Subject: Indoor micro quadcopter for our online shop

Hello,

We sell toys and gadgets online and want a ready-to-fly micro quadcopter with propeller guards, for beginners in a living room. We expect to sell 50,000 a year. Most flying toys that come back to us arrived broken, broke in the first crash or have one dead motor.

To fit our carton it may be 135 mm across in any direction and 35 mm tall. It should weigh under 25 g ready to fly and fly for 5 minutes on a charge, at an average draw of no more than 6.7 W. It should survive a 0.75 m fall from a table onto a hard floor. When it drifts into a wall, the blades must not touch the wall. The pilot must be able to tell front from rear at 5 m. Homes range from dry winter heating to humid summers.

It has to take our existing pack, unaltered: one 3.7 V, 150 mAh lithium polymer cell, 24 x 17 x 7 mm and 4.2 g, rated 25C and 50C in bursts. Some packs are 0.5 mm longer, and old ones swell by 0.6 mm. Its red and black leads end in a keyed two-pole BT2.0 plug, rated 9 A. The pack is charged off the craft and travels inside it, unplugged, so it must not come loose when a courier drops the parcel. The craft flies on our 2.4 GHz transmitter.

Customers should change packs and propellers without tools. Our returns bench has soldering irons and should be able to renew one motor without scrapping anything else.

We are aiming for 6 dollars ex works, without pack, charger and transmitter. The maker will be a toy and electronics contractor. In house or close by it has metal stamping, plastics moulding, die casting, blow moulding, circuit assembly, cable making, painting and printing, die cutting, turning and packaging.

Could you send us a proposal?

Regards,
Product manager

The designer's answer:

**What 25 g and one small cell allow**

Five minutes from 150 mAh is a mean current of 0.15 x 60 / 5 = 1.8 A, which at 3.7 V is the 6.7 W in the brief. I set a mass budget of 21.2 g. Each rotor then lifts 0.0212 x 9.81 / 4 = 52 mN in hover.

The other load cases are a knock on a guard, a dropped parcel and the fall from a table. That fall brings 0.0212 x 9.81 x 0.75 = 156 mJ, and it shapes the structure more than flight does.

**Four small motors, no gears**

Brushless motors would last longer, but each needs a three-phase driver, and the 6 dollar aim rules that out. A geared brushed motor could swing a larger propeller, but it adds gears and bearings that a crash can strip. I choose brushed coreless motors, 6 mm across and 15 mm long, with the propeller pressed straight on the 0.8 mm shaft. Each needs one transistor.

I estimate 0.28 mN m at 21,000 rpm in hover. At full throttle the motor gives 0.45 mN m at 28,000 rpm, which is 1.3 W at the shaft from 2.6 W of supply. Thrust goes with speed squared, so the ceiling is (28/21)² = 1.8 times the weight. I count on 1.5 to 1.7. Two motors turn each way, so that their torques cancel.

The propellers are 40 mm. At the full 135 mm width they could be 46 mm, which saves an eighth of the hover power at equal mass. But at equal thrust the torque grows with the diameter, to 0.28 x 46 / 40 = 0.32 mN m in hover, and I rate these motors at 0.3 mN m for a whole flight.

**The circuit board is the airframe**

A small board in a moulded chassis is the usual layout. It needs plastic arms, and wires along them. If the board itself reaches out to the motors, its four arms add about 410 mm² of 1 mm FR4, or 0.8 g, and their copper carries the motor current. I take that.

The motors stand 34 mm from the centre. The arms narrow to 3 mm, then widen into pads round 7.8 mm holes. Flight is along the diagonal between two arms, so two propellers lead. Those are orange and the rear two are blue, which shows the heading.

**Guards that stay clear of the blades**

Neighbouring motors are 48.1 mm apart and each ring is 50.4 mm across, so the rings merge. Where two meet, a hollow spoke runs back to a central dome. Rings, spokes and dome are one ABS moulding, so no joints can work loose. Separate clip-on rings could be replaced singly, but would need four more sets of fastenings.

Each ring stands from 21 to 25.4 mm above the floor, over the full height of the blades. Its inner face flares outward toward the top like a funnel. The blade tip clears that face by about 2.6 mm and the dome by about 1.2 mm. The dome is part of a ball of 17 mm radius with a 0.9 mm wall, and covers the electronics.

**Motors that can come out again**

Glue would hold a motor cheaply, but the returns bench would then scrap the mount with it. Instead each motor drops into a PA6 sleeve that is also a landing foot. Two inner lands narrow to 5.75 mm near the top and grip the 6 mm can, and two lips snap over its shoulder. Full torque is only 0.45 mN m / 3 mm = 0.15 N at the can's surface, so a light grip is enough. How much is left once the nylon has swollen in humid air and crept isn't shown yet.

The sleeve is pressed into the board on four ribs. Barbs on two sprung tongues catch beneath it. Once the motor is in, the tongues have no room to bend inward, so the barbs stay locked.

**A pack that stays put in the post**

Under the dome, the pack could be reached only by opening the craft. It goes below the board, in an ABS battery mount that is open at the front. A sprung tongue in the floor presses it up against a PET film, and a square hook 1.6 mm high stands in front of it. The customer presses the tongue down and pushes the pack out with a fingertip through a 15 mm opening at the back.

The bay takes a pack 24.5 mm long and 7.6 mm thick. Its underside is 3.6 mm above the floor, which is the arms' travel in a landing. With a pack in, the tongue's tip hangs about 0.2 mm lower and touches first. A swollen pack bends it down to about 2 mm above the floor.

**Leads and control**

The socket hangs on the board's own AWG 26 leads, so both halves of the connector can be held in the fingers. A clip on the battery mount stows it. The plug is the main switch.

Four blocked motors of 2.6 ohm draw 4 x 4.2 / 2.6 = 6.5 A from a full pack, against 7.5 A from the pack in bursts and 9 A through the plug. A shunt lets the controller cut a blocked motor. Motor leads leave the hollow feet at the sides, run up outside the sleeves and are soldered under the arms. The antenna is a quarter wave of wire, 31 mm, curled in the dome.

**Tools for 50,000 craft**

At this volume moulds pay for every plastic piece but the film. The main frame and battery mount open in a straight pull, without slides: the rings' flare and 1 degree of draft release them. The frame is then painted.

The motor mount has windows, lugs and barbs on its outside, so it needs two slides. One core pin forms its bore, and 200,000 pieces a year carry that mould.

The propellers are PP, with one mould for each hand and both colours run in it. Their blades are 0.75 mm thick over most of the span because the shop can't fill a thinner blade out to its tip. The film is die-cut and the board routed.

**Assembly and service**

The film is stuck to the board, the four mounts are pressed in from above, and the motors follow and are soldered. The frame goes on top and the battery mount below, and four 1.4 x 5 mm tapping screws clamp the board between them. Propellers, socket, pack and plug come last.

To renew a motor, the bench pulls off the propeller, unsolders two leads and pushes the can up with a pin through the foot's 1.2 mm hole. The frame stays on.

**Check against the brief**

- Size: met. 118.4 mm along the arms against 135 mm, and 29 mm tall against 35 mm.
- Mass under 25 g: to be weighed. The budget is 21.2 g, but adding up the pieces gives an estimate of 22.4 g, and the board's components come on top. They and the stronger arms have 2.6 g left. At 22.4 g full thrust is 1.4 to 1.6 times the weight, and hover takes 0.28 x 22.4 / 21.2 = 0.30 mN m, all that I rate the motors for. What comes on top takes them over it: at 25 g hover needs 0.28 x 25 / 21.2 = 0.33 mN m, and full thrust is 1.3 to 1.4 times the weight. So they must be run for whole flights at the final mass.
- Flight time and power: to be tested. At 22.4 g hover should take about 1.3 A, or 4.8 W, and at 25 g 4.8 x (25/22.4)^1.5 = 5.7 W, which leaves room for manoeuvres.
- Fall of 0.75 m: missed on paper. At 22.4 g the fall brings 165 mJ, of which I estimate that the four arms take about 120 before the battery mount meets the floor. At 20 N on a foot the 3 mm neck sees 20 x 10.3 x 6 / (3 x 1²) = 412 MPa, about what FR4 bears lengthwise, and more than the 345 MPa it is rated for crosswise. The necks, and the frame's grooves astride them, must be widened until the arms take the whole fall at 25 g within the crosswise strength, at the cost of mass and of more arm in the propeller's stream. A wider neck is also stiffer and draws more load, so the width has to be worked out first. A swollen pack cuts the travel to about 2 mm, so the tongue's tip must be raised too. Then drop tests decide, on the rings and upside down as well as on the feet.
- Blades off the wall: met for a flat wall, as the rings reach 5.2 mm beyond the blades. Harder knocks are to be tested. Fingers can still reach in from above, and the motors can't spare the mass and thrust that a grille would cost. The blade tips reach 3.14 x 0.04 x 28,000 / 60 = 59 m/s at full throttle, so the carton needs an age limit of 14 years, which the buyer has yet to agree to, and a warning to keep fingers, hair and eyes away from the blades. Release waits until the open rings have passed a toy safety test.
- Front from rear at 5 m: to be tested.
- Pack and plug: met for the standard pack, in a bay of 24.5 x 17.6 x 7.6 mm with a BT2.0 socket. A long or swollen one fits with no room for moulding tolerance, so the hook must move forward and the runners under the pack down.
- Our transmitter: to be tested with the radio link.
- Pack secure in a dropped parcel: to be tested.
- Packs and propellers changed without tools: the layout allows it; hand forces to be tested.
- Motor renewed alone: the layout allows it; whether the lips survive the motor's removal is to be tested.
- Dry and humid homes: the grip in swollen nylon is to be tested, and so are the lips and tongues in dry nylon, which is more brittle.
- Cost: not costed. Pieces, bought parts and labour have to be priced against the 6 dollars. Brushed motors, the board as airframe and the slide-free moulds of main frame and battery mount serve it.

Other weak spots are mine too. The brushes wear, and since dead motors bring toys back, their life must be measured before release. The thrust margin is modest, the thick blades cost some efficiency, and the screws have only about 1.7 mm of full thread in ABS.

Open point, which the model that follows doesn't show yet:

- Stronger board arms, a frame that fits over them, and the changes to the battery mount: hold up release.

design.py (build123d, millimetres) builds the pieces and their assembly, and ends with product, the parts list, where each made piece names the folder of its shop programs. Its other words: bodies: what moves as one, the first standing still; joins: how the copies of a body hold; joints: a tree, each at 0 in the pose drawn; cables: drawn only; order: each copy with the way it comes from, and how far; show: about six seconds of the product at work; limbs: a latch, tab or flap that bends as part of its piece; yearly: how many are made in a year; spec: the ratings, loads, sizes and flows of such a product; drives: what moves each axis; balances: it walks, flies, swims or balances.

FILE: design.py
"""Micro quadcopter with guard rings: the circuit board is the airframe, with a moulded frame on top and a battery mount beneath."""

from functools import cache
from math import cos, radians, sin, sqrt, tan

from build123d import *


# Layout. The arms lie along x and y; the craft flies toward its orange propellers.
ARM = 34  # centre to motor
HALF_SPAN = ARM / sqrt(2)  # half the distance between neighbouring motors
DECK = 13  # floor to the board's underside
HEADING = 135  # direction of flight
DRAFT = 1
FRONT_LEFT, FRONT_RIGHT, REAR_RIGHT, REAR_LEFT = 180, 90, 0, 270  # direction of each arm
BLADE_ANGLE = {FRONT_LEFT: 8, FRONT_RIGHT: 84, REAR_RIGHT: 121, REAR_LEFT: 44}

# Main frame; heights from its rim
WALL = 0.9  # the thinnest that ABS fills
DOME_R, DOME_SINK = 17, 1  # the ball's centre lies below the rim
RING_R, RING_MOUTH_R = 25.2, 24.5
RING_TOP, RING_BOTTOM, RING_LAND, RING_WALL = 12.4, 8, 0.8, 1.1
FLARE, SKIRT_LEAN = 35, 4  # a ring's inner face leans out so far above its knee, and below it
KNEE_Z, KNEE_R = 9.2, 4.5
GUSSET_FILLET, GUSSET_T, GUSSET_END = 5.2, 1.7, 38.5
EYE_AT, EYE_D, EYE_DEPTH = 35.4, 2.4, 0.6
RIDGE = [(12, 7.6), (23, 10.8), (33.5, RING_TOP)]  # top of a spoke: distance from the centre, height
ARCH = [(17.6, 0), (24, 5.4), (32, RING_BOTTOM)]  # lower edge of a spoke
SPOKE_CREST = 11.4
SPOKE_ROWS = [(HALF_SPAN, 0, 0), (21.5, 0.7, 0.1), (18, 1.7, 0.2), (12.5, 3.4, 0.2)]  # distance, drop, narrowing at the base
STUB_ROWS = [(14, 3.5, 7.2), (21.8, 2.8, 3), (23.7, 2.6, 2.7)]  # distance, half width, height
STUB_SKIRT = 1.4
STUB_WALL = 1
BULKHEAD_R = 16.2  # a wall across each hollow spoke keeps the dome's rim a closed hoop
BOARD_PLAY = 0.15
SADDLE_GAP = 0.35  # a stub's underside curves away from its arm, so that a hard landing bends the arm along its whole length

# Tapping screws 1.4 x 5, up through the arm roots
SCREW_AT, SCREW_D, SCREW_L, SCREW_HEAD_D, SCREW_HEAD_H = 17.3, 1.4, 5, 2.7, 1.15
PILOT_D, PILOT_TOP, BOSS_D, SCREW_HOLE_D, EAR_HOLE_D = 1.1, 4.4, 2.8, 1.6, 1.8

# Flight board
BOARD_T, BOARD_SCATTER = 1, 0.1
BOARD_R = 15.6
NECK_HALF, NECK_END, NECK_FILLET, ROOT_FILLET = 1.5, 25, 4, 1
ARM_ROOT = [(13.5, 2.1), (18.5, 2.1), (STUB_ROWS[-1][0], NECK_HALF), (NECK_END, NECK_HALF)]  # distance, half width
LEAF_HALF, LEAF_TIP, LEAF_R, TIP_R = 6.8, 41, 4.8, 1.2  # the corners of the leaf round a motor, and how they are rounded
MOUNT_HOLE_D = 7.8
KEY_W, KEY_REACH = 1, 4.4
PEG_D, PEG_HOLE_D = 1, 1.2

# Coreless motor 0615; heights from its lower end
MOTOR_D, MOTOR_L, MOTOR_SHOULDER_R = 6, 15, 0.3
CRIMP_R = 0.2  # the can's lower edge is rolled over the end cap
NOSE_D, NOSE_H = 2.2, 0.5
SHAFT_D, SHAFT_OUT = 0.8, 5
CAN_T, CAP_H = 0.3, 1
MAGNET_D, MAGNET_Z = 4.3, (4.2, 13.6)
BUSH_L, BUSH_PLAY, TUBE_BORE = 1.5, 0.04, 1.2
COIL_D, COIL_T, COIL_Z, COIL_HUB_T = 5.15, 0.3, (3.2, 13.2), 0.8
COMMUTATOR_D, BRUSH_T, BRUSH_W = 1.2, 0.15, 1
LEAD_D, LEAD_Y = 0.5, 1.6

# Motor mount; heights from the floor
MOUNT_H, MOTOR_Z = 21, 4.8
SLEEVE_D, SLEEVE_TOP_D, LEG_D = 8, 7.7, MOUNT_HOLE_D - 0.25
FOOT = [(1.4, 0), (2.7, 2.1), (LEG_D / 2, 4.9)]  # radius, height
FOOT_FILLET, RIM_FILLET = 0.8, 0.2
FOOT_ROOM = [(0.6, 0), (0.65, 0.9), (1.8, 2.6), (2.5, MOTOR_Z)]  # the can stands on its rim, clear of its leads; a pin through the tip pushes it out
LEAD_WAY_W, LEAD_WAY_Z = 2.4, (2.4, MOTOR_Z + 0.3)  # a lead leaves on each side of the foot
BORE_D, BORE_DRAFT = MOTOR_D + 0.15, 0.5  # at the can's lower end; a hollow land of the can's size runs down it in line with each window
WINDOW_W, WINDOW_Z = 2.6, (16, 18.7)
GRIP_D = MOTOR_D - 0.25  # above the windows the can springs the lands apart, and so has no play, even when the nylon has swollen
LIP_D, LIP_Z, MOUTH_D = MOTOR_D - 0.45, MOTOR_Z + MOTOR_L + 0.1, MOTOR_D + 0.6  # each land ends in a lip, whose crest lies over the can's shoulder
LIP_BACK = 35  # from the axis, so that the motor comes out by hand, and the lips strip off the core
NOTCH_W, NOTCH_DEPTH = 2.2, 0.6
SLIT_W, SLIT_Z, SLIT_R = 2.8, 14.9, 0.8  # the inner notch runs down so far, and lets the lips spread
TONGUE_W = 1.6  # each window's sill is the free end of a tongue, between slits wide enough for the mould's steel
TONGUE_Z, TONGUE_ROOT_R = 8.5, 0.2
LUG_R, LUG_H, LUG_X = 4.5, 0.8, (2.1, 3.7)
RIB_W, RIB_TIGHT, RIB_LEAD_IN = 0.8, 0.2, 0.8  # four ribs are pressed into the board's hole, so that the mount can't shift or rock
RIB_PITCH = WINDOW_W + RIB_W  # they stand at the edges of the tongues' slits, where their pressure doesn't spread the lands
BARB, BARB_H, BARB_Z = 0.4, 1.4, DECK - BOARD_SCATTER  # its square back takes the landings, and clears the thickest board

# Propeller; heights from the hub's lower end
PROP_Z = 20.8
HUB_D, HUB_Z, HUB_H = 3.5, (2.6, 5), 6.2
STEM_D = 2.6
HUB_BORE_D, HUB_TIGHT, HUB_LEAD_IN = 0.9, 0.1, 0.3  # three lands in the bore crush on the shaft, which bottoms in it
DIMPLE_D, DIMPLE_DEPTH = 0.8, 0.15  # it takes the gate's scar
PROP_D = 40
BLADE_ROWS = [  # radius, chord seen from above, heights of the leading and trailing edges, and the least thickness that PP fills
    (1.2, 2.2, 3.9, 3.1, 1),
    (3, 3.5, 3.95, 2.75, 0.85),
    (5, 4.8, 3.95, 2.35, 0.8),
    (8, 6.3, 3.9, 2, 0.75),
    (11, 6.8, 3.9, 1.9, 0.75),
    (14, 6.5, 3.9, 2, 0.75),
    (16.5, 5.5, 3.8, 2.3, 0.75),
    (18.3, 4, 3.55, 2.6, 0.75),
    (19.4, 2.5, 3.3, 2.8, 0.7),
    (PROP_D / 2, 0.8, 3.15, 3, 0.55),
]
BLADE_SECTION = [(0, 0.3), (0.03, 0.75), (0.1, 0.98), (0.3, 1), (0.6, 1), (0.85, 0.97), (0.95, 0.7), (1, 0.3)]  # share of the chord from the nose, share of the thickness
BLADE_CAMBER = 0.04

# Cell and battery mount; x forward, heights from the board's underside
CELL_L, CELL_W, CELL_H, CELL_EDGE_R, CELL_END_R = 24, 17, 7, 1.5, 0.5  # a 701722 pouch, and 2 mm of protection board and tape
CELL_PLAY, CELL_LONG, CELL_SWELL, CELL_LEAD_D = 0.3, 0.5, 0.6, 1  # room on each side, for a long pack and for a swollen one
LEAD_BEND = 3.4 * CELL_LEAD_D
LINER_W, LINER_T, LINER_CORNER_R = 14, 0.2, 1.5  # a film on which the cell slides, clear of the board's copper
CELL_Z = -(LINER_T + CELL_H)
TRAY_BACK, TRAY_FRONT, TRAY_W, TRAY_FLOOR, TRAY_WALL = -11.5, 10, CELL_W + 2 * CELL_PLAY, -8.4, 1
TRAY_LEAD_IN, RUNNER_W = 0.3, 1
EAR_W, EAR_T = 4.2, 1.2
THUMB_W, THUMB_END, THUMB_TOP = 15, -5.5, -3.5  # an opening at the back, where a fingertip pushes the cell out
LATCH_ROOT, LATCH_KNEE, LATCH_TIP, LATCH_W, LATCH_SLIT = -2, 8, 17, (10, 8), 1.2  # a tongue of the floor, so wide at root and tip
LATCH_PRESS, HOOK_H, HOOK_T, HOOK_AT = 0.4, 1.6, 1.2, TRAY_BACK + CELL_L + CELL_LONG  # its knee presses the cell up, and its square hook stands before it
LINER_L, RUNNER_PITCH = HOOK_AT - TRAY_BACK, LATCH_W[0] + 2 * LATCH_SLIT + RUNNER_W
PEGS = [(0, (TRAY_W + TRAY_WALL) / 2 + 0.15), (TRAY_BACK - TRAY_WALL / 2 - 0.15, 0)]

# BT2.0 battery connector: the socket is on the board's own lead, so that both halves can be taken in the fingers
PLUG_L, PLUG_W, PLUG_H, POLE_PITCH = 7, 3.4, 5.6, 2  # each half, standing on edge
PLUG_NOSE, PLUG_KEY, PLUG_TIGHT = (4, 2.2, 4.4), 0.7, 0.04
GROOVE_W, GROOVE_DEPTH, GROOVE_PITCH = 0.7, 0.25, 1.6  # for the fingers

# The clip on the battery mount's right side, in which the socket is stowed
CLIP_AT, CLIP_L, CLIP_TOP = 7, 6, -2.6
JAW_W, JAW_PLAY, JAW_SLOT = 3, 0.25, 2
JAW_BARB, JAW_PRESS = 0.6, 0.25  # the barb's sloping back presses on the socket's lower edge
CLIP_WALL = TRAY_W / 2 + TRAY_WALL + (CLIP_TOP - TRAY_FLOOR + TRAY_WALL) * tan(radians(DRAFT))
SOCKET_AT = (CLIP_AT + 1 + PLUG_L / 2, -CLIP_WALL - PLUG_W / 2, CLIP_TOP - PLUG_H / 2)  # the middle of its mouth

# Solder pads on the board
SUPPLY_PADS, SUPPLY_HOLE_D = [(-0.75, -14.1), (1.2, -11.8)], 1  # plus and minus, beside the battery mount
MOTOR_PAD = (28.5, 1.95)  # under each arm, one on each side
ANTENNA_AT = (6, -10.4)  # on top

BOTTOM = (Align.CENTER, Align.CENTER, Align.MIN)
TOP = (Align.CENTER, Align.CENTER, Align.MAX)
FORWARD = (Align.MIN, Align.CENTER, Align.CENTER)


def turned(x, y, angle):
    a = radians(angle)
    return x * cos(a) - y * sin(a), x * sin(a) + y * cos(a)


def ring_face(wall, top, bottom=0):
    """A ring's inner face, or the back of that wall, as (radius, height): lower end, three points of the knee, upper end."""
    flare, lean = radians(FLARE), radians(SKIRT_LEAN)
    centre_r = RING_MOUTH_R - (RING_TOP - KNEE_Z) * tan(flare) + KNEE_R * cos(flare)
    centre_z = KNEE_Z - KNEE_R * sin(flare)
    knee = [(centre_r - (KNEE_R - wall) * cos(a), centre_z + (KNEE_R - wall) * sin(a)) for a in (lean, (lean + flare) / 2, flare)]
    (low_r, low_z), _, (high_r, high_z) = knee
    return [(low_r - (low_z - bottom) * tan(lean), bottom), *knee, (high_r + (top - high_z) * tan(flare), top)]


def funnel(wall):
    face = ring_face(wall, RING_TOP)
    with BuildPart() as part:
        with BuildSketch(Plane.XZ):
            with BuildLine():
                ThreePointArc(*face[1:4])
                Polyline(*face[3:], (0, RING_TOP), (0, 0), *face[:2])
            make_face()
        revolve(axis=Axis.Z)
    return part.part


def spoke(wall):
    """The roof that two neighbouring rings form, carried on into the dome; along x."""
    with BuildPart() as part:
        for x, drop, pinch in SPOKE_ROWS:
            right = [(HALF_SPAN - r, z - drop) for r, z in ring_face(wall, SPOKE_CREST - 1.6 * wall, drop)]
            right[0] = (right[0][0] - pinch, 0)
            left = [(-y, z) for y, z in reversed(right)]
            with BuildSketch(Plane.YZ.offset(x)):
                with BuildLine():
                    ThreePointArc(*right[1:4])
                    Polyline(*right[3:], *left[:2])
                    ThreePointArc(*left[1:4])
                    Polyline(*left[3:], *right[:2])
                make_face()
        loft()
    return part.part


def guard_body(wall):
    """A plate with four funnels and four spokes; with a wall, the room under them."""
    with BuildPart() as part:
        with BuildSketch():
            Circle(ARM + RING_R + 2)
            Rectangle(2 * HALF_SPAN, 2 * HALF_SPAN, rotation=45, mode=Mode.SUBTRACT)
        extrude(amount=RING_TOP)
        with PolarLocations(ARM, 4):
            add(funnel(wall), mode=Mode.SUBTRACT)
        with PolarLocations(0, 4, 45):
            add(spoke(wall))
    return part.part


@cache
def guard_top():
    """Rings and spokes as they are from above: the falling ridges and the eyes."""
    with BuildPart() as part:
        add(guard_body(0))
        with BuildSketch(Plane.XZ):
            with BuildLine():
                ThreePointArc(*RIDGE)
                Polyline(RIDGE[-1], (RIDGE[-1][0], RING_TOP + 1), (RIDGE[0][0], RING_TOP + 1), RIDGE[0])
            make_face()
        revolve(axis=Axis.Z, mode=Mode.SUBTRACT)
        with Locations((0, 0, RING_TOP)), PolarLocations(EYE_AT, 4, 45):
            Cylinder(EYE_D / 2, EYE_DEPTH, align=TOP, mode=Mode.SUBTRACT)
    return part.part


def guard_room():
    """What is cored out behind the rings and under gussets and spokes"""
    far, roof = ARM + RING_R + 1, [(r, z - GUSSET_T) for r, z in RIDGE]
    with BuildPart() as part:
        with BuildSketch(Plane.XZ):
            with BuildLine():
                ThreePointArc(*roof)
                Polyline(roof[-1], (GUSSET_END, roof[-1][1]), (GUSSET_END + 3, RING_TOP - RING_LAND), (far, RING_TOP - RING_LAND), (far, -1), (roof[0][0], -1), roof[0])
            make_face()
            with Locations((BULKHEAD_R + WALL / 2, RING_TOP)):
                Trapezoid(WALL + 2 * RING_TOP * tan(radians(DRAFT)), RING_TOP + 2, 90 - DRAFT, rotation=180, align=(Align.CENTER, Align.MIN), mode=Mode.SUBTRACT)
        revolve(axis=Axis.Z)
        add(guard_body(RING_WALL), mode=Mode.INTERSECT)
    return part.part


def stub(wall=0):
    """The gable over an arm's root, along x; with a wall, the room in it."""
    with BuildPart() as part:
        for x, half, high in STUB_ROWS:
            x, half, high = min(x, STUB_ROWS[-1][0] - wall), half - wall, high - 1.2 * wall
            eaves = half - 0.05
            with BuildSketch(Plane.YZ.offset(x)):
                with BuildLine():
                    Polyline((-eaves, STUB_SKIRT), (-half, 0), (half, 0), (eaves, STUB_SKIRT))
                    Bezier((eaves, STUB_SKIRT), (0, 2 * high - STUB_SKIRT), (-eaves, STUB_SKIRT))
                make_face()
        loft(ruled=True)
    return part.part


def dome(radius):
    with BuildPart() as part:
        with BuildSketch(Plane.XZ):
            with Locations((0, -DOME_SINK)):
                Circle(radius)
            Rectangle(radius, radius, align=(Align.MIN, Align.MIN), mode=Mode.INTERSECT)
        revolve(axis=Axis.Z)
    return part.part


@cache
def canopy():
    with BuildPart() as part:
        add(dome(DOME_R))
        with PolarLocations(0, 4):
            add(stub())
    return part.part


def arm_root(play=0):
    """The narrow part of a board arm; along x."""
    side = [(x, half + play) for x, half in ARM_ROOT]
    with BuildSketch() as sketch:
        Polygon(*[(x, -y) for x, y in side], *side[::-1], align=None)
    return sketch.sketch


def stub_room():
    """A stub is cored from below, round its screw boss, and sits astride the board's arm"""
    start, end, heel = ARM_ROOT[0][0], STUB_ROWS[-1][0], SCREW_AT + BOSS_D / 2 + 0.1
    with BuildPart() as groove:
        with BuildSketch(Plane.XZ):
            with BuildLine():
                Polyline((end, BOARD_T + SADDLE_GAP), (NECK_END, BOARD_T + SADDLE_GAP), (NECK_END, 0), (start, 0), (start, BOARD_T), (heel, BOARD_T))
                TangentArc((heel, BOARD_T), (end, BOARD_T + SADDLE_GAP), tangent=(1, 0))
            make_face()
        extrude(amount=BOSS_D, both=True)
        extrude(arm_root(BOARD_PLAY), 2 * BOARD_T, mode=Mode.INTERSECT)
    with BuildPart() as part:
        add(stub(STUB_WALL))
        with Locations((SCREW_AT, 0)):
            Cylinder(BOSS_D / 2, RING_TOP, align=BOTTOM, mode=Mode.SUBTRACT)
            Cylinder(PILOT_D / 2, PILOT_TOP, align=BOTTOM)
        add(groove.part)
    return part.part


@cache
def make_main_frame():
    far, room = ARM + RING_R + 1, guard_room()
    with BuildPart() as part:
        add(guard_top())
        add(room, mode=Mode.SUBTRACT)
        # the rings' lower edge, which arches down to the dome along the spokes
        with BuildSketch(Plane.XZ):
            with BuildLine():
                ThreePointArc(*ARCH)
                Polyline(ARCH[-1], (far, RING_BOTTOM), (far, -1), (ARCH[0][0], -1), ARCH[0])
            make_face()
        revolve(axis=Axis.Z, mode=Mode.SUBTRACT)
        # the clover outline
        with BuildSketch() as clover:
            with PolarLocations(ARM, 4):
                Circle(RING_R)
            Circle(HALF_SPAN)
            fillet([v for v in clover.vertices() if abs(abs(v.X) - abs(v.Y)) < 0.01], GUSSET_FILLET)
        extrude(amount=RING_TOP + 1, mode=Mode.INTERSECT)
        add(canopy())
        add(dome(DOME_R - WALL), mode=Mode.SUBTRACT)
        # the spokes' roots are cored from inside the dome
        add(room, mode=Mode.SUBTRACT)
        with PolarLocations(0, 4):
            add(stub_room(), mode=Mode.SUBTRACT)
    return part.part


@cache
def board_outline():
    """The routed edge of the board, with the keyed holes for the motor mounts."""
    side = [*ARM_ROOT, (ARM, LEAF_HALF)]
    with BuildSketch() as arm:
        Polygon(*[(x, -y) for x, y in side], (LEAF_TIP, 0), *reversed(side), align=None)
        for x, radius in ((ARM, LEAF_R), (NECK_END, NECK_FILLET), (LEAF_TIP, TIP_R)):
            fillet([v for v in arm.vertices() if abs(v.X - x) < 0.01], radius)
        with Locations((ARM, 0)):
            Circle(MOUNT_HOLE_D / 2, mode=Mode.SUBTRACT)
            with Locations((1 - KEY_REACH, 0)):
                SlotOverall(2 + 2 * BOARD_PLAY, KEY_W + 2 * BOARD_PLAY, mode=Mode.SUBTRACT)
    with BuildSketch() as sketch:
        Circle(BOARD_R)
        with PolarLocations(0, 4):
            add(arm.sketch)
        fillet([v for v in sketch.vertices() if abs(Vector(v).length - BOARD_R) < 0.01 and min(abs(v.X), abs(v.Y)) > 1], ROOT_FILLET)
    return sketch.sketch


def supply_pads():
    """Plus, then minus, in the board's coordinates."""
    return [turned(*pad, HEADING) for pad in SUPPLY_PADS]


def make_flight_board():
    with BuildPart() as part:
        with BuildSketch():
            add(board_outline())
            with PolarLocations(SCREW_AT, 4):
                Circle(SCREW_HOLE_D / 2, mode=Mode.SUBTRACT)
            with Locations(*[turned(*peg, HEADING) for peg in PEGS]):
                Circle(PEG_HOLE_D / 2, mode=Mode.SUBTRACT)
            with Locations(*supply_pads()):
                Circle(SUPPLY_HOLE_D / 2, mode=Mode.SUBTRACT)
        extrude(amount=BOARD_T)
    return part.part


@cache
def mount_body():
    """The outside of a motor mount; x points out along the arm."""
    seat = DECK + BOARD_T
    with BuildPart() as part:
        with BuildSketch(Plane.XZ) as profile:
            Polygon((0, 0), *FOOT, (LEG_D / 2, seat), (SLEEVE_D / 2, seat), (SLEEVE_TOP_D / 2, MOUNT_H), (0, MOUNT_H), align=None)
            fillet([v for v in profile.vertices() if v.X > 0 and v.Y <= FOOT[1][1]], FOOT_FILLET)
            fillet(profile.vertices().group_by(Axis.Y)[-1].sort_by(Axis.X)[-1], RIM_FILLET)
        revolve(axis=Axis.Z)
        # lugs that rest on the board: four on the diagonals, one on each tongue, one over the key
        with BuildSketch(Plane.XY.offset(seat)):
            with GridLocations(sum(LUG_X), 0, 2, 1):
                Rectangle(LUG_X[1] - LUG_X[0], 2 * LUG_R)
            Rectangle(TONGUE_W, 2 * LUG_R)
            Rectangle(LUG_R, KEY_W + 0.6, align=(Align.MAX, Align.CENTER))
            Circle(LUG_R, mode=Mode.INTERSECT)
        extrude(amount=LUG_H)
        # the key, four ribs that are tight in the board's hole, and two barbs that catch under it
        with BuildSketch(Plane.XY.offset(DECK)):
            with Locations((-KEY_REACH + 1, 0)):
                SlotOverall(2, KEY_W)
        extrude(amount=BOARD_T)
        with BuildPart(mode=Mode.ADD):
            with BuildSketch(Plane.XZ):
                rib = (MOUNT_HOLE_D + RIB_TIGHT) / 2
                Polygon((0, BARB_Z - RIB_LEAD_IN), (LEG_D / 2, BARB_Z - RIB_LEAD_IN), (rib, BARB_Z), (rib, seat), (0, seat), align=None)
            revolve(axis=Axis.Z)
            with BuildSketch():
                with GridLocations(RIB_PITCH, 0, 2, 1):
                    Rectangle(RIB_W, 2 * LUG_R)
            extrude(amount=seat, mode=Mode.INTERSECT)
        with BuildPart(mode=Mode.ADD):
            with BuildSketch(Plane.XZ):
                crest = MOUNT_HOLE_D / 2 + BARB
                Polygon((0, BARB_Z - BARB_H), (LEG_D / 2, BARB_Z - BARB_H), (crest, BARB_Z - 0.3), (crest, BARB_Z), (0, BARB_Z), align=None)
            revolve(axis=Axis.Z)
            Box(TONGUE_W, 2 * LUG_R, DECK, align=BOTTOM, mode=Mode.INTERSECT)
        # the windows, whose sides run down as slits and free the tongues; the can locks them once it is in
        with BuildSketch(Plane.XZ) as window:
            with Locations((0, TONGUE_Z)):
                Rectangle(WINDOW_W, WINDOW_Z[1] - TONGUE_Z, align=BOTTOM[1:])
                Rectangle(TONGUE_W, WINDOW_Z[0] - TONGUE_Z, align=BOTTOM[1:], mode=Mode.SUBTRACT)
            fillet(window.vertices().group_by(Axis.Y)[0], TONGUE_ROOT_R)
        extrude(amount=LUG_R, both=True, mode=Mode.SUBTRACT)
        # a lead comes out on each side of the foot
        with BuildSketch(Plane.XZ):
            with Locations((0, LEAD_WAY_Z[0])):
                RectangleRounded(LEAD_WAY_W, LEAD_WAY_Z[1] - LEAD_WAY_Z[0], LEAD_WAY_W / 4, align=BOTTOM[1:])
        extrude(amount=LUG_R, both=True, mode=Mode.SUBTRACT)
    return part.part


@cache
def mount_bore():
    """The room in a motor mount: the hollow foot, the bore between its lands and lips, and the mouth."""
    land, grip, lip, lintel = MOTOR_D / 2, GRIP_D / 2, LIP_D / 2, WINDOW_Z[1]
    widest = BORE_D / 2 + (MOUNT_H - MOTOR_Z) * tan(radians(BORE_DRAFT))
    with BuildPart() as part:
        with BuildSketch(Plane.XZ):
            Polygon((0, 0), *FOOT_ROOM, (BORE_D / 2, MOTOR_Z), (widest, MOUNT_H), (0, MOUNT_H), align=None)
        revolve(axis=Axis.Z)
        with BuildPart(mode=Mode.SUBTRACT):
            with BuildSketch(Plane.XZ):
                Polygon((LUG_R, MOTOR_Z), (land, MOTOR_Z), (land, lintel), (grip, lintel + 0.3), (grip, LIP_Z - (grip - lip) / tan(radians(LIP_BACK))), (lip, LIP_Z), (lip, MOUNT_H), (LUG_R, MOUNT_H), align=None)
            revolve(axis=Axis.Z)
            Box(WINDOW_W, 2 * SLEEVE_D, MOUNT_H, align=BOTTOM, mode=Mode.INTERSECT)
        with Locations((0, 0, MOUNT_H)):
            Cone(lip, MOUTH_D / 2, MOUNT_H - LIP_Z, align=TOP)
            Box(2 * LUG_R, NOTCH_W, NOTCH_DEPTH, align=TOP)
        with BuildSketch(Plane.YZ) as slit:
            with Locations((0, SLIT_Z)):
                Rectangle(SLIT_W, MOUNT_H - SLIT_Z, align=BOTTOM[1:])
            fillet(slit.vertices().group_by(Axis.Y)[0], SLIT_R)
        extrude(amount=-LUG_R)
    return part.part


def make_motor_mount():
    with BuildPart() as part:
        add(mount_body())
        add(mount_bore(), mode=Mode.SUBTRACT)
    return part.part


def make_motor_stator():
    """Can, end cap with its brushes, and the magnet on its tube with a bush at each end."""
    inner, bush, top = MOTOR_D / 2 - CAN_T, (SHAFT_D + BUSH_PLAY) / 2, MOTOR_L + NOSE_H
    low, high = MAGNET_Z
    with BuildPart() as part:
        with BuildSketch(Plane.XZ) as profile:
            Polygon((0, 0), (MOTOR_D / 2, 0), (MOTOR_D / 2, MOTOR_L), (NOSE_D / 2, MOTOR_L), (NOSE_D / 2, top), (bush, top), (bush, top - BUSH_L), (TUBE_BORE / 2, top - BUSH_L),
                    (TUBE_BORE / 2, low + BUSH_L), (bush, low + BUSH_L), (bush, low), (MAGNET_D / 2, low), (MAGNET_D / 2, high), (NOSE_D / 2, high), (NOSE_D / 2, MOTOR_L - CAN_T),
                    (inner, MOTOR_L - CAN_T), (inner, CAP_H), (0, CAP_H), align=None)
            fillet(profile.vertices().group_by(Axis.X)[-1].sort_by(Axis.Y)[-1], MOTOR_SHOULDER_R)
            fillet(profile.vertices().group_by(Axis.X)[-1].sort_by(Axis.Y)[0], CRIMP_R)
        revolve(axis=Axis.Z)
        with Locations((0, 0, CAP_H)), GridLocations(0, COMMUTATOR_D + BRUSH_T + BUSH_PLAY, 1, 2):
            Box(BRUSH_W, BRUSH_T, COIL_Z[0] - CAP_H - 0.5, align=BOTTOM)
    return part.part


def make_motor_rotor():
    """Shaft, commutator and the cup-shaped coil."""
    low, high = COIL_Z
    with BuildPart() as part:
        with BuildSketch(Plane.XZ) as profile:
            Polygon((0, CAP_H + BUSH_PLAY), (COMMUTATOR_D / 2, CAP_H + BUSH_PLAY), (COMMUTATOR_D / 2, low), (COIL_D / 2, low), (COIL_D / 2, high), (COIL_D / 2 - COIL_T, high),
                    (COIL_D / 2 - COIL_T, low + COIL_HUB_T), (SHAFT_D / 2, low + COIL_HUB_T), (SHAFT_D / 2, MOTOR_L + SHAFT_OUT), (0, MOTOR_L + SHAFT_OUT), align=None)
            chamfer(profile.vertices().group_by(Axis.Y)[-1].sort_by(Axis.X)[-1], 0.1)
        revolve(axis=Axis.Z)
    return part.part


def camber_line(row, hand, share):
    """A point on the mean line of a blade that lies along +x, so far back from its leading edge, as (y, z). Hand 1 turns anticlockwise."""
    _, chord, lead, trail, _ = row
    return hand * chord * (0.5 - share), lead + (trail - lead) * share + 4 * BLADE_CAMBER * chord * share * (1 - share)


def blade(hand):
    with BuildPart() as part:
        for row in BLADE_ROWS:
            upper, lower = ([Vector(camber_line(row, hand, share)) + (0, side * fullness * row[4] / 2) for share, fullness in BLADE_SECTION] for side in (1, -1))
            with BuildSketch(Plane.YZ.offset(row[0])):
                with BuildLine():
                    Spline(*upper)
                    Line(upper[-1], lower[-1])
                    Spline(*lower[::-1])
                    Line(lower[0], upper[0])
                make_face()
        loft()
    return part.part


def propeller(hand):
    seat = MOTOR_Z + MOTOR_L + SHAFT_OUT - PROP_Z
    with BuildPart() as part:
        with BuildSketch(Plane.XZ):
            with BuildLine():
                Polyline((0, HUB_H - DIMPLE_DEPTH), (0, seat), (HUB_BORE_D / 2, seat), (HUB_BORE_D / 2, HUB_LEAD_IN), (HUB_BORE_D / 2 + HUB_LEAD_IN, 0),
                         (STEM_D / 2, 0), (STEM_D / 2 + 0.15, HUB_Z[0] - 0.7), (HUB_D / 2, HUB_Z[0]), (HUB_D / 2, HUB_Z[1]))
                TangentArc((HUB_D / 2, HUB_Z[1]), (DIMPLE_D / 2 + 0.15, HUB_H), tangent=(0, 1))
                Polyline((DIMPLE_D / 2 + 0.15, HUB_H), (DIMPLE_D / 2, HUB_H), (DIMPLE_D / 2 - 0.1, HUB_H - DIMPLE_DEPTH), (0, HUB_H - DIMPLE_DEPTH))
            make_face()
        revolve(axis=Axis.Z)
        with BuildSketch(Plane.XY.offset(HUB_LEAD_IN)):
            Circle(HUB_BORE_D)
            RegularPolygon((SHAFT_D - HUB_TIGHT) / 2, 3, major_radius=False, mode=Mode.SUBTRACT)
        extrude(amount=seat - HUB_LEAD_IN)
        with PolarLocations(0, 2):
            add(blade(hand))
    return part.part


def make_clockwise_propeller():
    return propeller(-1)


def make_anticlockwise_propeller():
    return propeller(1)


def tray_block(wall):
    """The battery mount's box, open toward +x; without a wall, the room for the cell."""
    with BuildPart() as part:
        with BuildSketch(Plane.XY.offset(TRAY_FLOOR - wall)):
            with Locations((TRAY_BACK - wall, 0)):
                RectangleRounded(LATCH_TIP + 3 - TRAY_BACK, TRAY_W + 2 * wall, 0.5 + wall, align=FORWARD[:2])
        extrude(amount=wall - TRAY_FLOOR, taper=-DRAFT)
        fillet(part.edges().group_by(Axis.Z)[0], 0.4 + wall)
    return part.part


def tray_room():
    """The room for the cell, with its flared mouth."""
    half, flared = TRAY_W / 2 - TRAY_LEAD_IN, TRAY_W / 2 + TRAY_LEAD_IN
    side = [(TRAY_FRONT - 4 * TRAY_LEAD_IN, half), (TRAY_FRONT, flared), (LATCH_TIP, flared)]
    with BuildPart() as part:
        with BuildSketch(Plane.XY.offset(TRAY_FLOOR)):
            Polygon(*[(x, -y) for x, y in side], *side[::-1], align=None)
        extrude(amount=-TRAY_FLOOR, taper=-DRAFT)
        add(tray_block(0))
    return part.part


def latch_top():
    """The upper face of the latch as moulded, as (x, z): root, knee, hook and lead-in."""
    knee = CELL_Z + LATCH_PRESS
    return [(LATCH_ROOT, TRAY_FLOOR), (LATCH_KNEE, knee), (HOOK_AT, knee), (HOOK_AT + 0.05, knee + HOOK_H), (HOOK_AT + 0.6, knee + HOOK_H), (LATCH_TIP, knee - 0.7)]


def latch():
    root, knee, hook, *_, tip = top = latch_top()
    side = [(LATCH_ROOT, LATCH_W[0] / 2), (LATCH_TIP, LATCH_W[1] / 2)]
    with BuildPart() as part:
        with BuildSketch(Plane.XZ):
            Polygon(*[(x, z - t) for (x, z), t in ((root, TRAY_WALL), (knee, HOOK_T), (hook, HOOK_T), (tip, HOOK_T))], *top[::-1], align=None)
        extrude(amount=LATCH_W[0], both=True)
        with BuildSketch():
            Polygon(*[(x, -y) for x, y in side], *side[::-1], align=None)
        extrude(amount=TRAY_FLOOR - TRAY_WALL, mode=Mode.INTERSECT)
    return part.part


def jaw_face():
    """The inner face of the clip's jaw, as (y, z): root, foot, and the barb under the socket."""
    side, low = -CLIP_WALL - PLUG_W, CLIP_TOP - PLUG_H + JAW_PRESS
    return [(side - JAW_PLAY, 0), (side, low), (side + JAW_BARB, low - JAW_BARB)]


def clip():
    """A roof on the wall, two ribs that the socket lies against, and a jaw that snaps under it."""
    root, foot, barb = jaw_face()
    back, tip, wall = root[0] - EAR_T, TRAY_FLOOR - TRAY_WALL, TRAY_W / 2 + TRAY_WALL / 2
    with BuildPart() as part:
        with BuildSketch():
            with Locations((CLIP_AT, -wall)):
                Rectangle(CLIP_L, -back - wall, align=TOP[1:])
            with Locations((CLIP_AT, root[0])):
                Rectangle(JAW_W, JAW_SLOT, align=BOTTOM[1:], mode=Mode.SUBTRACT)
        extrude(amount=-EAR_T)
        with Locations((CLIP_AT, -wall)), GridLocations(CLIP_L - EAR_T, 0, 2, 1):
            Box(EAR_T, PLUG_W, -CLIP_TOP, align=(Align.CENTER, Align.MAX, Align.MAX))
        with BuildSketch(Plane.YZ.offset(CLIP_AT)):
            Polygon((back, 0), (back, -EAR_T), (foot[0] - TRAY_WALL - 0.1, tip), (foot[0] - 0.1, tip), barb, foot, root, align=None)
        extrude(amount=JAW_W / 2, both=True)
    return part.part


def make_battery_mount():
    runner_top = CELL_Z - CELL_SWELL
    with BuildPart() as part:
        add(tray_block(TRAY_WALL))
        split(bisect_by=Plane((TRAY_FRONT, 0, TRAY_FLOOR - TRAY_WALL), z_dir=(1, 0, -tan(radians(DRAFT)))), keep=Keep.BOTTOM)
        # an ear under each arm of the board, and the clip
        with BuildSketch():
            with PolarLocations(SCREW_AT - 3, 4, 45):
                SlotCenterToCenter(6, EAR_W)
        extrude(amount=-EAR_T)
        add(clip())
        add(tray_room(), mode=Mode.SUBTRACT)
        with PolarLocations(SCREW_AT, 4, 45):
            Cylinder(EAR_HOLE_D / 2, EAR_T, align=TOP, mode=Mode.SUBTRACT)
        with Locations(*PEGS):
            Cone(PEG_D / 2, PEG_D / 2 - 0.05, BOARD_T, align=BOTTOM)
        # the thumb opening, the latch between its slits, and two runners under the cell's edges
        with BuildSketch(Plane.XY.offset(THUMB_TOP)):
            with Locations((THUMB_END, 0)):
                RectangleRounded(CELL_L, THUMB_W, THUMB_W / 4, align=(Align.MAX, Align.CENTER))
        extrude(amount=-CELL_H, taper=-DRAFT, mode=Mode.SUBTRACT)
        with BuildSketch(Plane.XY.offset(TRAY_FLOOR)):
            with Locations((LATCH_ROOT, 0)):
                RectangleRounded(CELL_L, LATCH_W[0] + 2 * LATCH_SLIT, LATCH_SLIT / 2, align=FORWARD[:2])
        extrude(amount=-TRAY_WALL, mode=Mode.SUBTRACT)
        add(latch())
        with BuildSketch(*[Plane.XZ.offset(y * RUNNER_PITCH / 2) for y in (-1, 1)]):
            Polygon((THUMB_END, TRAY_FLOOR), (TRAY_FRONT, TRAY_FLOOR), (TRAY_FRONT - 2, runner_top), (THUMB_END + 1, runner_top), align=None)
        extrude(amount=RUNNER_W / 2, both=True)
    return part.part


def make_cell_liner():
    with BuildPart() as part:
        with BuildSketch():
            RectangleRounded(LINER_L, LINER_W, LINER_CORNER_R)
        extrude(amount=LINER_T)
    return part.part


def make_cell():
    with BuildPart() as part:
        Box(CELL_L, CELL_W, CELL_H, align=BOTTOM)
        fillet(part.edges().filter_by(Axis.X), CELL_EDGE_R)
        fillet([edge for face in part.faces().filter_by(Axis.X) for edge in face.edges()], CELL_END_R)
    return part.part


def plug_nose(tight=0):
    """The part of the plug that goes into the socket; two cut corners set its polarity."""
    length, width, height = PLUG_NOSE
    with BuildPart() as part:
        with BuildSketch(Plane.YZ) as section:
            Rectangle(width + tight, height)
            chamfer(section.vertices().group_by(Axis.X)[0], PLUG_KEY)
        extrude(amount=-length)
    return part.part


def make_socket():
    """Its mouth looks toward +x, from the origin."""
    with BuildPart() as part:
        with Locations((-PLUG_L, 0)):
            Box(PLUG_L, PLUG_W, PLUG_H, align=FORWARD)
        add(plug_nose(), mode=Mode.SUBTRACT)
    return part.part


def make_plug():
    with BuildPart() as part:
        Box(PLUG_L, PLUG_W, PLUG_H, align=FORWARD)
        with Locations((PLUG_L / 2, 0)), GridLocations(GROOVE_PITCH, PLUG_W, 3, 2):
            Box(GROOVE_W, 2 * GROOVE_DEPTH, PLUG_H, mode=Mode.SUBTRACT)
        add(plug_nose(PLUG_TIGHT))
    return part.part


def make_screw():
    with BuildPart() as part:
        Cylinder(SCREW_HEAD_D / 2, SCREW_HEAD_H, align=BOTTOM)
        fillet(part.edges().sort_by(Axis.Z)[-1], 0.5)
        with Locations((0, 0, SCREW_HEAD_H)), PolarLocations(0, 2, angular_range=180):
            Box(1.5, 0.35, 0.7, align=TOP, mode=Mode.SUBTRACT)
        Cylinder(SCREW_D / 2, SCREW_L - 1.1, align=TOP)
        with Locations((0, 0, -SCREW_L)):
            Cone(0.15, SCREW_D / 2, 1.1, align=BOTTOM)
    return part.part


def on_arm(arm, z):
    return Rot(0, 0, arm) * Pos(ARM, 0, z)


def on_shaft(arm):
    return on_arm(arm, PROP_Z) * Rot(0, 0, BLADE_ANGLE[arm] - arm)


ARMS = (FRONT_LEFT, FRONT_RIGHT, REAR_RIGHT, REAR_LEFT)
BELLY = Pos(0, 0, DECK) * Rot(0, 0, HEADING)
SOCKET = BELLY * Pos(*SOCKET_AT)

if __name__ == "__main__":
    mount, stator, rotor, screw = make_motor_mount(), make_motor_stator(), make_motor_rotor(), make_screw()
    clockwise, anticlockwise = make_clockwise_propeller(), make_anticlockwise_propeller()
    assembly = Compound(children=[
        Pos(0, 0, DECK) * make_flight_board(),  # Flight board-1
        Pos(0, 0, DECK) * make_main_frame(),  # Main frame-1
        *[on_arm(arm, 0) * mount for arm in ARMS],  # Motor mount
        *[on_arm(arm, MOTOR_Z) * stator for arm in (FRONT_LEFT, REAR_RIGHT)],  # Forward motor
        *[on_arm(arm, MOTOR_Z) * rotor for arm in (FRONT_LEFT, REAR_RIGHT)],  # Forward motor rotor
        *[on_arm(arm, MOTOR_Z) * stator for arm in (FRONT_RIGHT, REAR_LEFT)],  # Reverse motor
        *[on_arm(arm, MOTOR_Z) * rotor for arm in (FRONT_RIGHT, REAR_LEFT)],  # Reverse motor rotor
        on_shaft(FRONT_LEFT) * clockwise,  # Orange clockwise propeller-1
        on_shaft(FRONT_RIGHT) * anticlockwise,  # Orange anticlockwise propeller-1
        on_shaft(REAR_RIGHT) * clockwise,  # Blue clockwise propeller-1
        on_shaft(REAR_LEFT) * anticlockwise,  # Blue anticlockwise propeller-1
        BELLY * make_battery_mount(),  # Battery mount-1
        BELLY * Pos(TRAY_BACK + LINER_L / 2, 0, -LINER_T) * make_cell_liner(),  # Cell liner-1
        BELLY * Pos(TRAY_BACK + CELL_L / 2, 0, CELL_Z) * make_cell(),  # Cell-1
        SOCKET * make_socket(),  # Battery socket-1
        SOCKET * make_plug(),  # Battery plug-1
        *[Rot(0, 0, arm) * Pos(SCREW_AT, 0, DECK - EAR_T) * Rot(180, 0, 0) * screw for arm in ARMS],  # Screw
    ])


def arm_lead(arm, side, colour, bow=0):
    """A motor lead: out of the foot, up the sleeve, and in to its pad under the arm."""
    out, pad_z = LEAD_Y + 6 * LEAD_D, DECK - LEAD_D / 2
    way = [
        ((ARM, LEAD_Y, MOTOR_Z), (0, 0, -1)),
        ((ARM, (LEAD_Y + out) / 2, MOTOR_Z - 3 * LEAD_D), (0, 1, 0)),
        ((ARM, out, MOTOR_Z), (0, 0, 1)),
        ((ARM - 1.4 + bow, 4.2, DECK - 4), (-0.5 + bow / 4, -0.1, 1)),
        ((ARM - 3.6, 3.2, DECK - 0.9), (-1, -0.65, 0.6)),
        ((*MOTOR_PAD, pad_z), (-1, -0.6, 0)),
    ]
    return {"d": LEAD_D, "finish": f"{colour} plastic", "through": [["airframe", *[[*turned(x, side * y, arm), z] for x, y, z in pair]] for pair in way]}


def supply_lead(colour, way):
    """A lead of AWG 26 through places and directions that are given as for the battery mount."""
    return {"d": CELL_LEAD_D, "finish": f"{colour} silicone", "through": [["airframe", [*turned(x, y, HEADING), DECK + z], [*turned(u, v, HEADING), w]] for (x, y, z), (u, v, w) in way]}


def cell_lead(colour, inset, pole):
    """A lead of the cell: a loop in front of the dome, then across the battery mount's mouth and into the plug."""
    x, y, z = SOCKET_AT[0] + PLUG_L, SOCKET_AT[1], SOCKET_AT[2] + pole * POLE_PITCH / 2
    level = CELL_Z + CELL_H / 2 - 1
    return supply_lead(colour, [
        ((TRAY_BACK + CELL_L, 6.6 - inset, level), (1, 0, 0)),
        ((18.5 - inset / 2, 8.4 - inset, level), (1, 0.15, 0)),
        ((23 - inset, 4.4 - inset / 2, level), (0, -1, 0)),
        ((22.2 - inset, -2, (level + z) / 2), (-0.1, -1, (z - level) / 8)),
        ((x + LEAD_BEND, y + LEAD_BEND, z), (0, -1, 0)),
        ((x, y, z), (-1, 0, 0)),
    ])


def board_lead(colour, pad, drop, heading, loop_x, pole):
    """A lead of the board: down from its hole, round a slack loop beside the battery mount, and into the socket"""
    x, y, z = SOCKET_AT[0] - PLUG_L, SOCKET_AT[1], SOCKET_AT[2] + pole * POLE_PITCH / 2
    (u, v), level = turned(1, 0, heading), -LEAD_BEND - drop
    return supply_lead(colour, [
        ((*pad, 0), (0, 0, -1)),
        ((pad[0] + LEAD_BEND * u, pad[1] + LEAD_BEND * v, level), (u, v, -0.15)),
        ((loop_x, y - 2 * LEAD_BEND, (level + z) / 2), (-1, 0, -0.1)),
        ((loop_x - LEAD_BEND, y - LEAD_BEND, z), (0, 1, 0)),
        ((loop_x, y, z), (1, 0, 0)),
        ((x, y, z), (1, 0, 0)),
    ])


def antenna():
    """A quarter wave of wire, 31 mm, curled inside the dome with its far end open"""
    top = DECK + BOARD_T
    curl = [["airframe", [*turned(0, -10, a), top + 6], [*turned(-1, 0, a), 0]] for a in (0, -45, -90, -130)]
    return {"d": LEAD_D, "finish": "grey plastic", "through": [["airframe", [*ANTENNA_AT, top], [0, 0, 1]], *curl]}


FORWARD_MOTOR = "coreless motor 0615, 3.7 V 0.7 A 2.6 W, clockwise, red and blue leads"
REVERSE_MOTOR = "coreless motor 0615, 3.7 V 0.7 A 2.6 W, anticlockwise, white and black leads"
ORANGE, BLUE = "#ff9a3c plastic", "#6db4f2 plastic"
UP, DOWN, AHEAD = [0, 0, 1], [0, 0, -1], [*turned(1, 0, HEADING), 0]
ROTORS = [  # joint, arm, axis of turning, mount, motor, its rotor, propeller
    ("front left", FRONT_LEFT, DOWN, "Motor mount-1", "Forward motor-1", "Forward motor rotor-1", "Orange clockwise propeller-1"),
    ("front right", FRONT_RIGHT, UP, "Motor mount-2", "Reverse motor-1", "Reverse motor rotor-1", "Orange anticlockwise propeller-1"),
    ("rear right", REAR_RIGHT, DOWN, "Motor mount-3", "Forward motor-2", "Forward motor rotor-2", "Blue clockwise propeller-1"),
    ("rear left", REAR_LEFT, UP, "Motor mount-4", "Reverse motor-2", "Reverse motor rotor-2", "Blue anticlockwise propeller-1"),
]
JOINTS, _, _, MOUNTS, MOTORS, SHAFTS, PROPELLERS = zip(*ROTORS)

product = {
    "name": "Micro quadcopter with guard rings",
    "yearly": 50000,
    "pieces": {
        "Flight board": {"folder": "flight_board", "material": "FR4", "finish": "#3fa67e plastic"},
        "Main frame": {"folder": "main_frame", "material": "ABS", "finish": "#2c2d31 paint"},
        "Motor mount": {"folder": "motor_mount", "material": "PA6", "finish": "black plastic"},
        "Orange clockwise propeller": {"folder": "clockwise_propeller", "material": "PP", "finish": ORANGE},
        "Blue clockwise propeller": {"folder": "clockwise_propeller", "material": "PP", "finish": BLUE},
        "Orange anticlockwise propeller": {"folder": "anticlockwise_propeller", "material": "PP", "finish": ORANGE},
        "Blue anticlockwise propeller": {"folder": "anticlockwise_propeller", "material": "PP", "finish": BLUE},
        "Battery mount": {"folder": "battery_mount", "material": "ABS", "finish": "black plastic"},
        "Cell liner": {"folder": "cell_liner", "material": "PET", "finish": "black plastic"},
        "Forward motor": {"bought": FORWARD_MOTOR, "material": "steel", "finish": "nickel", "grams": 1.4},
        "Forward motor rotor": {"bought": FORWARD_MOTOR, "material": "steel", "finish": "copper", "grams": 0.3},
        "Reverse motor": {"bought": REVERSE_MOTOR, "material": "steel", "finish": "nickel", "grams": 1.4},
        "Reverse motor rotor": {"bought": REVERSE_MOTOR, "material": "steel", "finish": "copper", "grams": 0.3},
        "Cell": {"bought": "lithium polymer pack 7 x 17 x 24 (pouch 701722), 3.7 V 150 mAh 25C, 50C burst, with protection circuit", "finish": "aluminium", "grams": 4.2},
        "Battery socket": {"bought": "BT2.0 battery socket, 2 poles, keyed, 9 A, on the board's AWG 26 leads", "material": "PA6", "finish": "white plastic", "grams": 0.25},
        "Battery plug": {"bought": "BT2.0 battery plug, 2 poles, keyed, 9 A, on the cell's AWG 26 leads", "material": "PA6", "finish": "white plastic", "grams": 0.2},
        "Screw": {"bought": f"TAPPING {SCREW_D}x{SCREW_L}"},
    },
    "bodies": {"airframe": ["Flight board-1"], **{f"{joint} rotor": [shaft, prop] for joint, shaft, prop in zip(JOINTS, SHAFTS, PROPELLERS)}},
    "joins": [
        *[[mount, "Flight board-1", "press"] for mount in MOUNTS],  # the ribs take thrust and unbalance
        *[[mount, "Flight board-1", "snap"] for mount in MOUNTS],  # the barbs take the landings
        *[[motor, mount, "press"] for motor, mount in zip(MOTORS, MOUNTS)],  # the lands hold the motor's torque
        *[[motor, mount, "snap"] for motor, mount in zip(MOTORS, MOUNTS)],  # the lips let it in and out by hand
        *[[prop, shaft, "press"] for prop, shaft in zip(PROPELLERS, SHAFTS)],
        ["Cell liner-1", "Flight board-1", "glue"],
        ["Cell-1", "Battery mount-1", "snap"],  # its hook
        ["Battery socket-1", "Battery mount-1", "snap"],
        ["Battery plug-1", "Battery socket-1", "press"],  # held by its sprung contacts, and pulled out by hand
    ],
    "joints": [{"name": joint, "type": "hinge", "on": "airframe", "moves": f"{joint} rotor", "at": [*turned(ARM, 0, arm), MOTOR_Z + MOTOR_L], "axis": axis} for joint, arm, axis, *_ in ROTORS],
    "limbs": [{"name": "cell latch", "of": "Battery mount-1", "box": [[LATCH_ROOT, -LATCH_W[0] / 2 - 0.5, TRAY_FLOOR - TRAY_WALL - 0.5], [LATCH_TIP + 0.5, LATCH_W[0] / 2 + 0.5, THUMB_TOP]],
               "at": [*turned(LATCH_ROOT, 0, HEADING), DECK + TRAY_FLOOR - TRAY_WALL / 2], "axis": [*turned(0, 1, HEADING), 0], "range": [0, 9]}],
    # Direct drive. Hover takes 0.28 mN m at 21,000 rpm; full throttle gives 0.45 mN m at about 28,000 rpm, which lifts 1.5 to 1.7 times the weight.
    "drives": [{"joint": joint, "by": [motor, shaft], "rated": 0.0003, "peak": 0.00045, "speed": 28000 * 6} for joint, motor, shaft in zip(JOINTS, MOTORS, SHAFTS)],
    "balances": True,  # it flies
    # VBAT: the cell, 3.7 V (3.0 to 4.2), by its red and black lead, the 9 A plug and socket, and the board's own lead to the holes J1. The plug is the main switch.
    #   1.2 A in hover, 1.8 A at most over a flight, 3.3 A at full throttle on a full cell, and 6.5 A at the very most as four motors start or are blocked: the cell gives 7.5 A in bursts.
    #   Shunt R14 in the return tells U1 the current. U1 pulses the motors in turn, and cuts the gates when one has drawn its stall current for 0.3 s.
    # +3V0: regulator U4 from VBAT, 30 mA, for controller U1, inertial sensor U2 and transceiver U3, whose antenna is the grey wire on pad TP5.
    # Motors, 2.6 ohm, 0.7 A each at full throttle and 1.6 A blocked, between VBAT and a low-side MOSFET of 5.7 A, by two leads to the pads under their arm:
    #   rear right M1 by Q1, front right M2 by Q2, front left M3 by Q3, rear left M4 by Q4. They have no brakes or encoders.
    # Heading LEDs D5 to D8, under the arms, from VBAT to pins of U1. There is no stop button: U1 cuts the gates when the signal is lost.
    "cables": [
        *[lead for arm in (FRONT_LEFT, REAR_RIGHT) for lead in (arm_lead(arm, 1, "red", 1.4), arm_lead(arm, -1, "#2b3f8c"))],
        *[lead for arm in (FRONT_RIGHT, REAR_LEFT) for lead in (arm_lead(arm, 1, "black"), arm_lead(arm, -1, "white"))],
        cell_lead("red", 1.4, -1),
        cell_lead("black", 0, 1),
        board_lead("red", SUPPLY_PADS[0], 1.8, 225, -6.5, -1),
        board_lead("black", SUPPLY_PADS[1], 0, 270, -2.2, 1),
        antenna(),
    ],
    "order": [
        {"put": ["Flight board-1"]},
        {"put": ["Cell liner-1"], "from": DOWN, "travel": 10},
        {"put": list(MOUNTS), "from": UP, "travel": 20},
        *[{"put": [motor, shaft], "from": UP, "travel": 25} for motor, shaft in zip(MOTORS, SHAFTS)],
        {"put": ["Main frame-1"], "from": UP, "travel": 20},
        {"put": ["Battery mount-1"], "from": DOWN, "travel": 20},
        {"put": [f"Screw-{n}" for n in range(1, 5)], "from": DOWN, "travel": 15},
        {"put": list(PROPELLERS), "from": UP, "travel": 15},
        {"put": ["Battery socket-1"], "from": DOWN, "travel": 10},
        {"put": ["Cell-1"], "from": AHEAD, "travel": 45},
        {"put": ["Battery plug-1"], "from": AHEAD, "travel": 10},
    ],
    "show": [
        {"light": True, "seconds": 0.5},
        {"move": dict(zip(JOINTS, (360, 360, 360, 360))), "seconds": 1},
        {"move": dict(zip(JOINTS, (1440, 1440, 1440, 1440))), "seconds": 1.5, "steady": True},
        {"move": dict(zip(JOINTS, (1980, 1980, 2340, 2340))), "seconds": 1, "steady": True},
        {"move": dict(zip(JOINTS, (2880, 2520, 2880, 3240))), "seconds": 1, "steady": True},
        {"move": dict(zip(JOINTS, (3780, 3060, 3780, 3780))), "seconds": 1, "steady": True},
    ],
    "spec": {"size": [118, 118, 30], "grams": 21.2, "volts": 3.7, "watts": 6.7, "run_hours": 5 / 60},
}
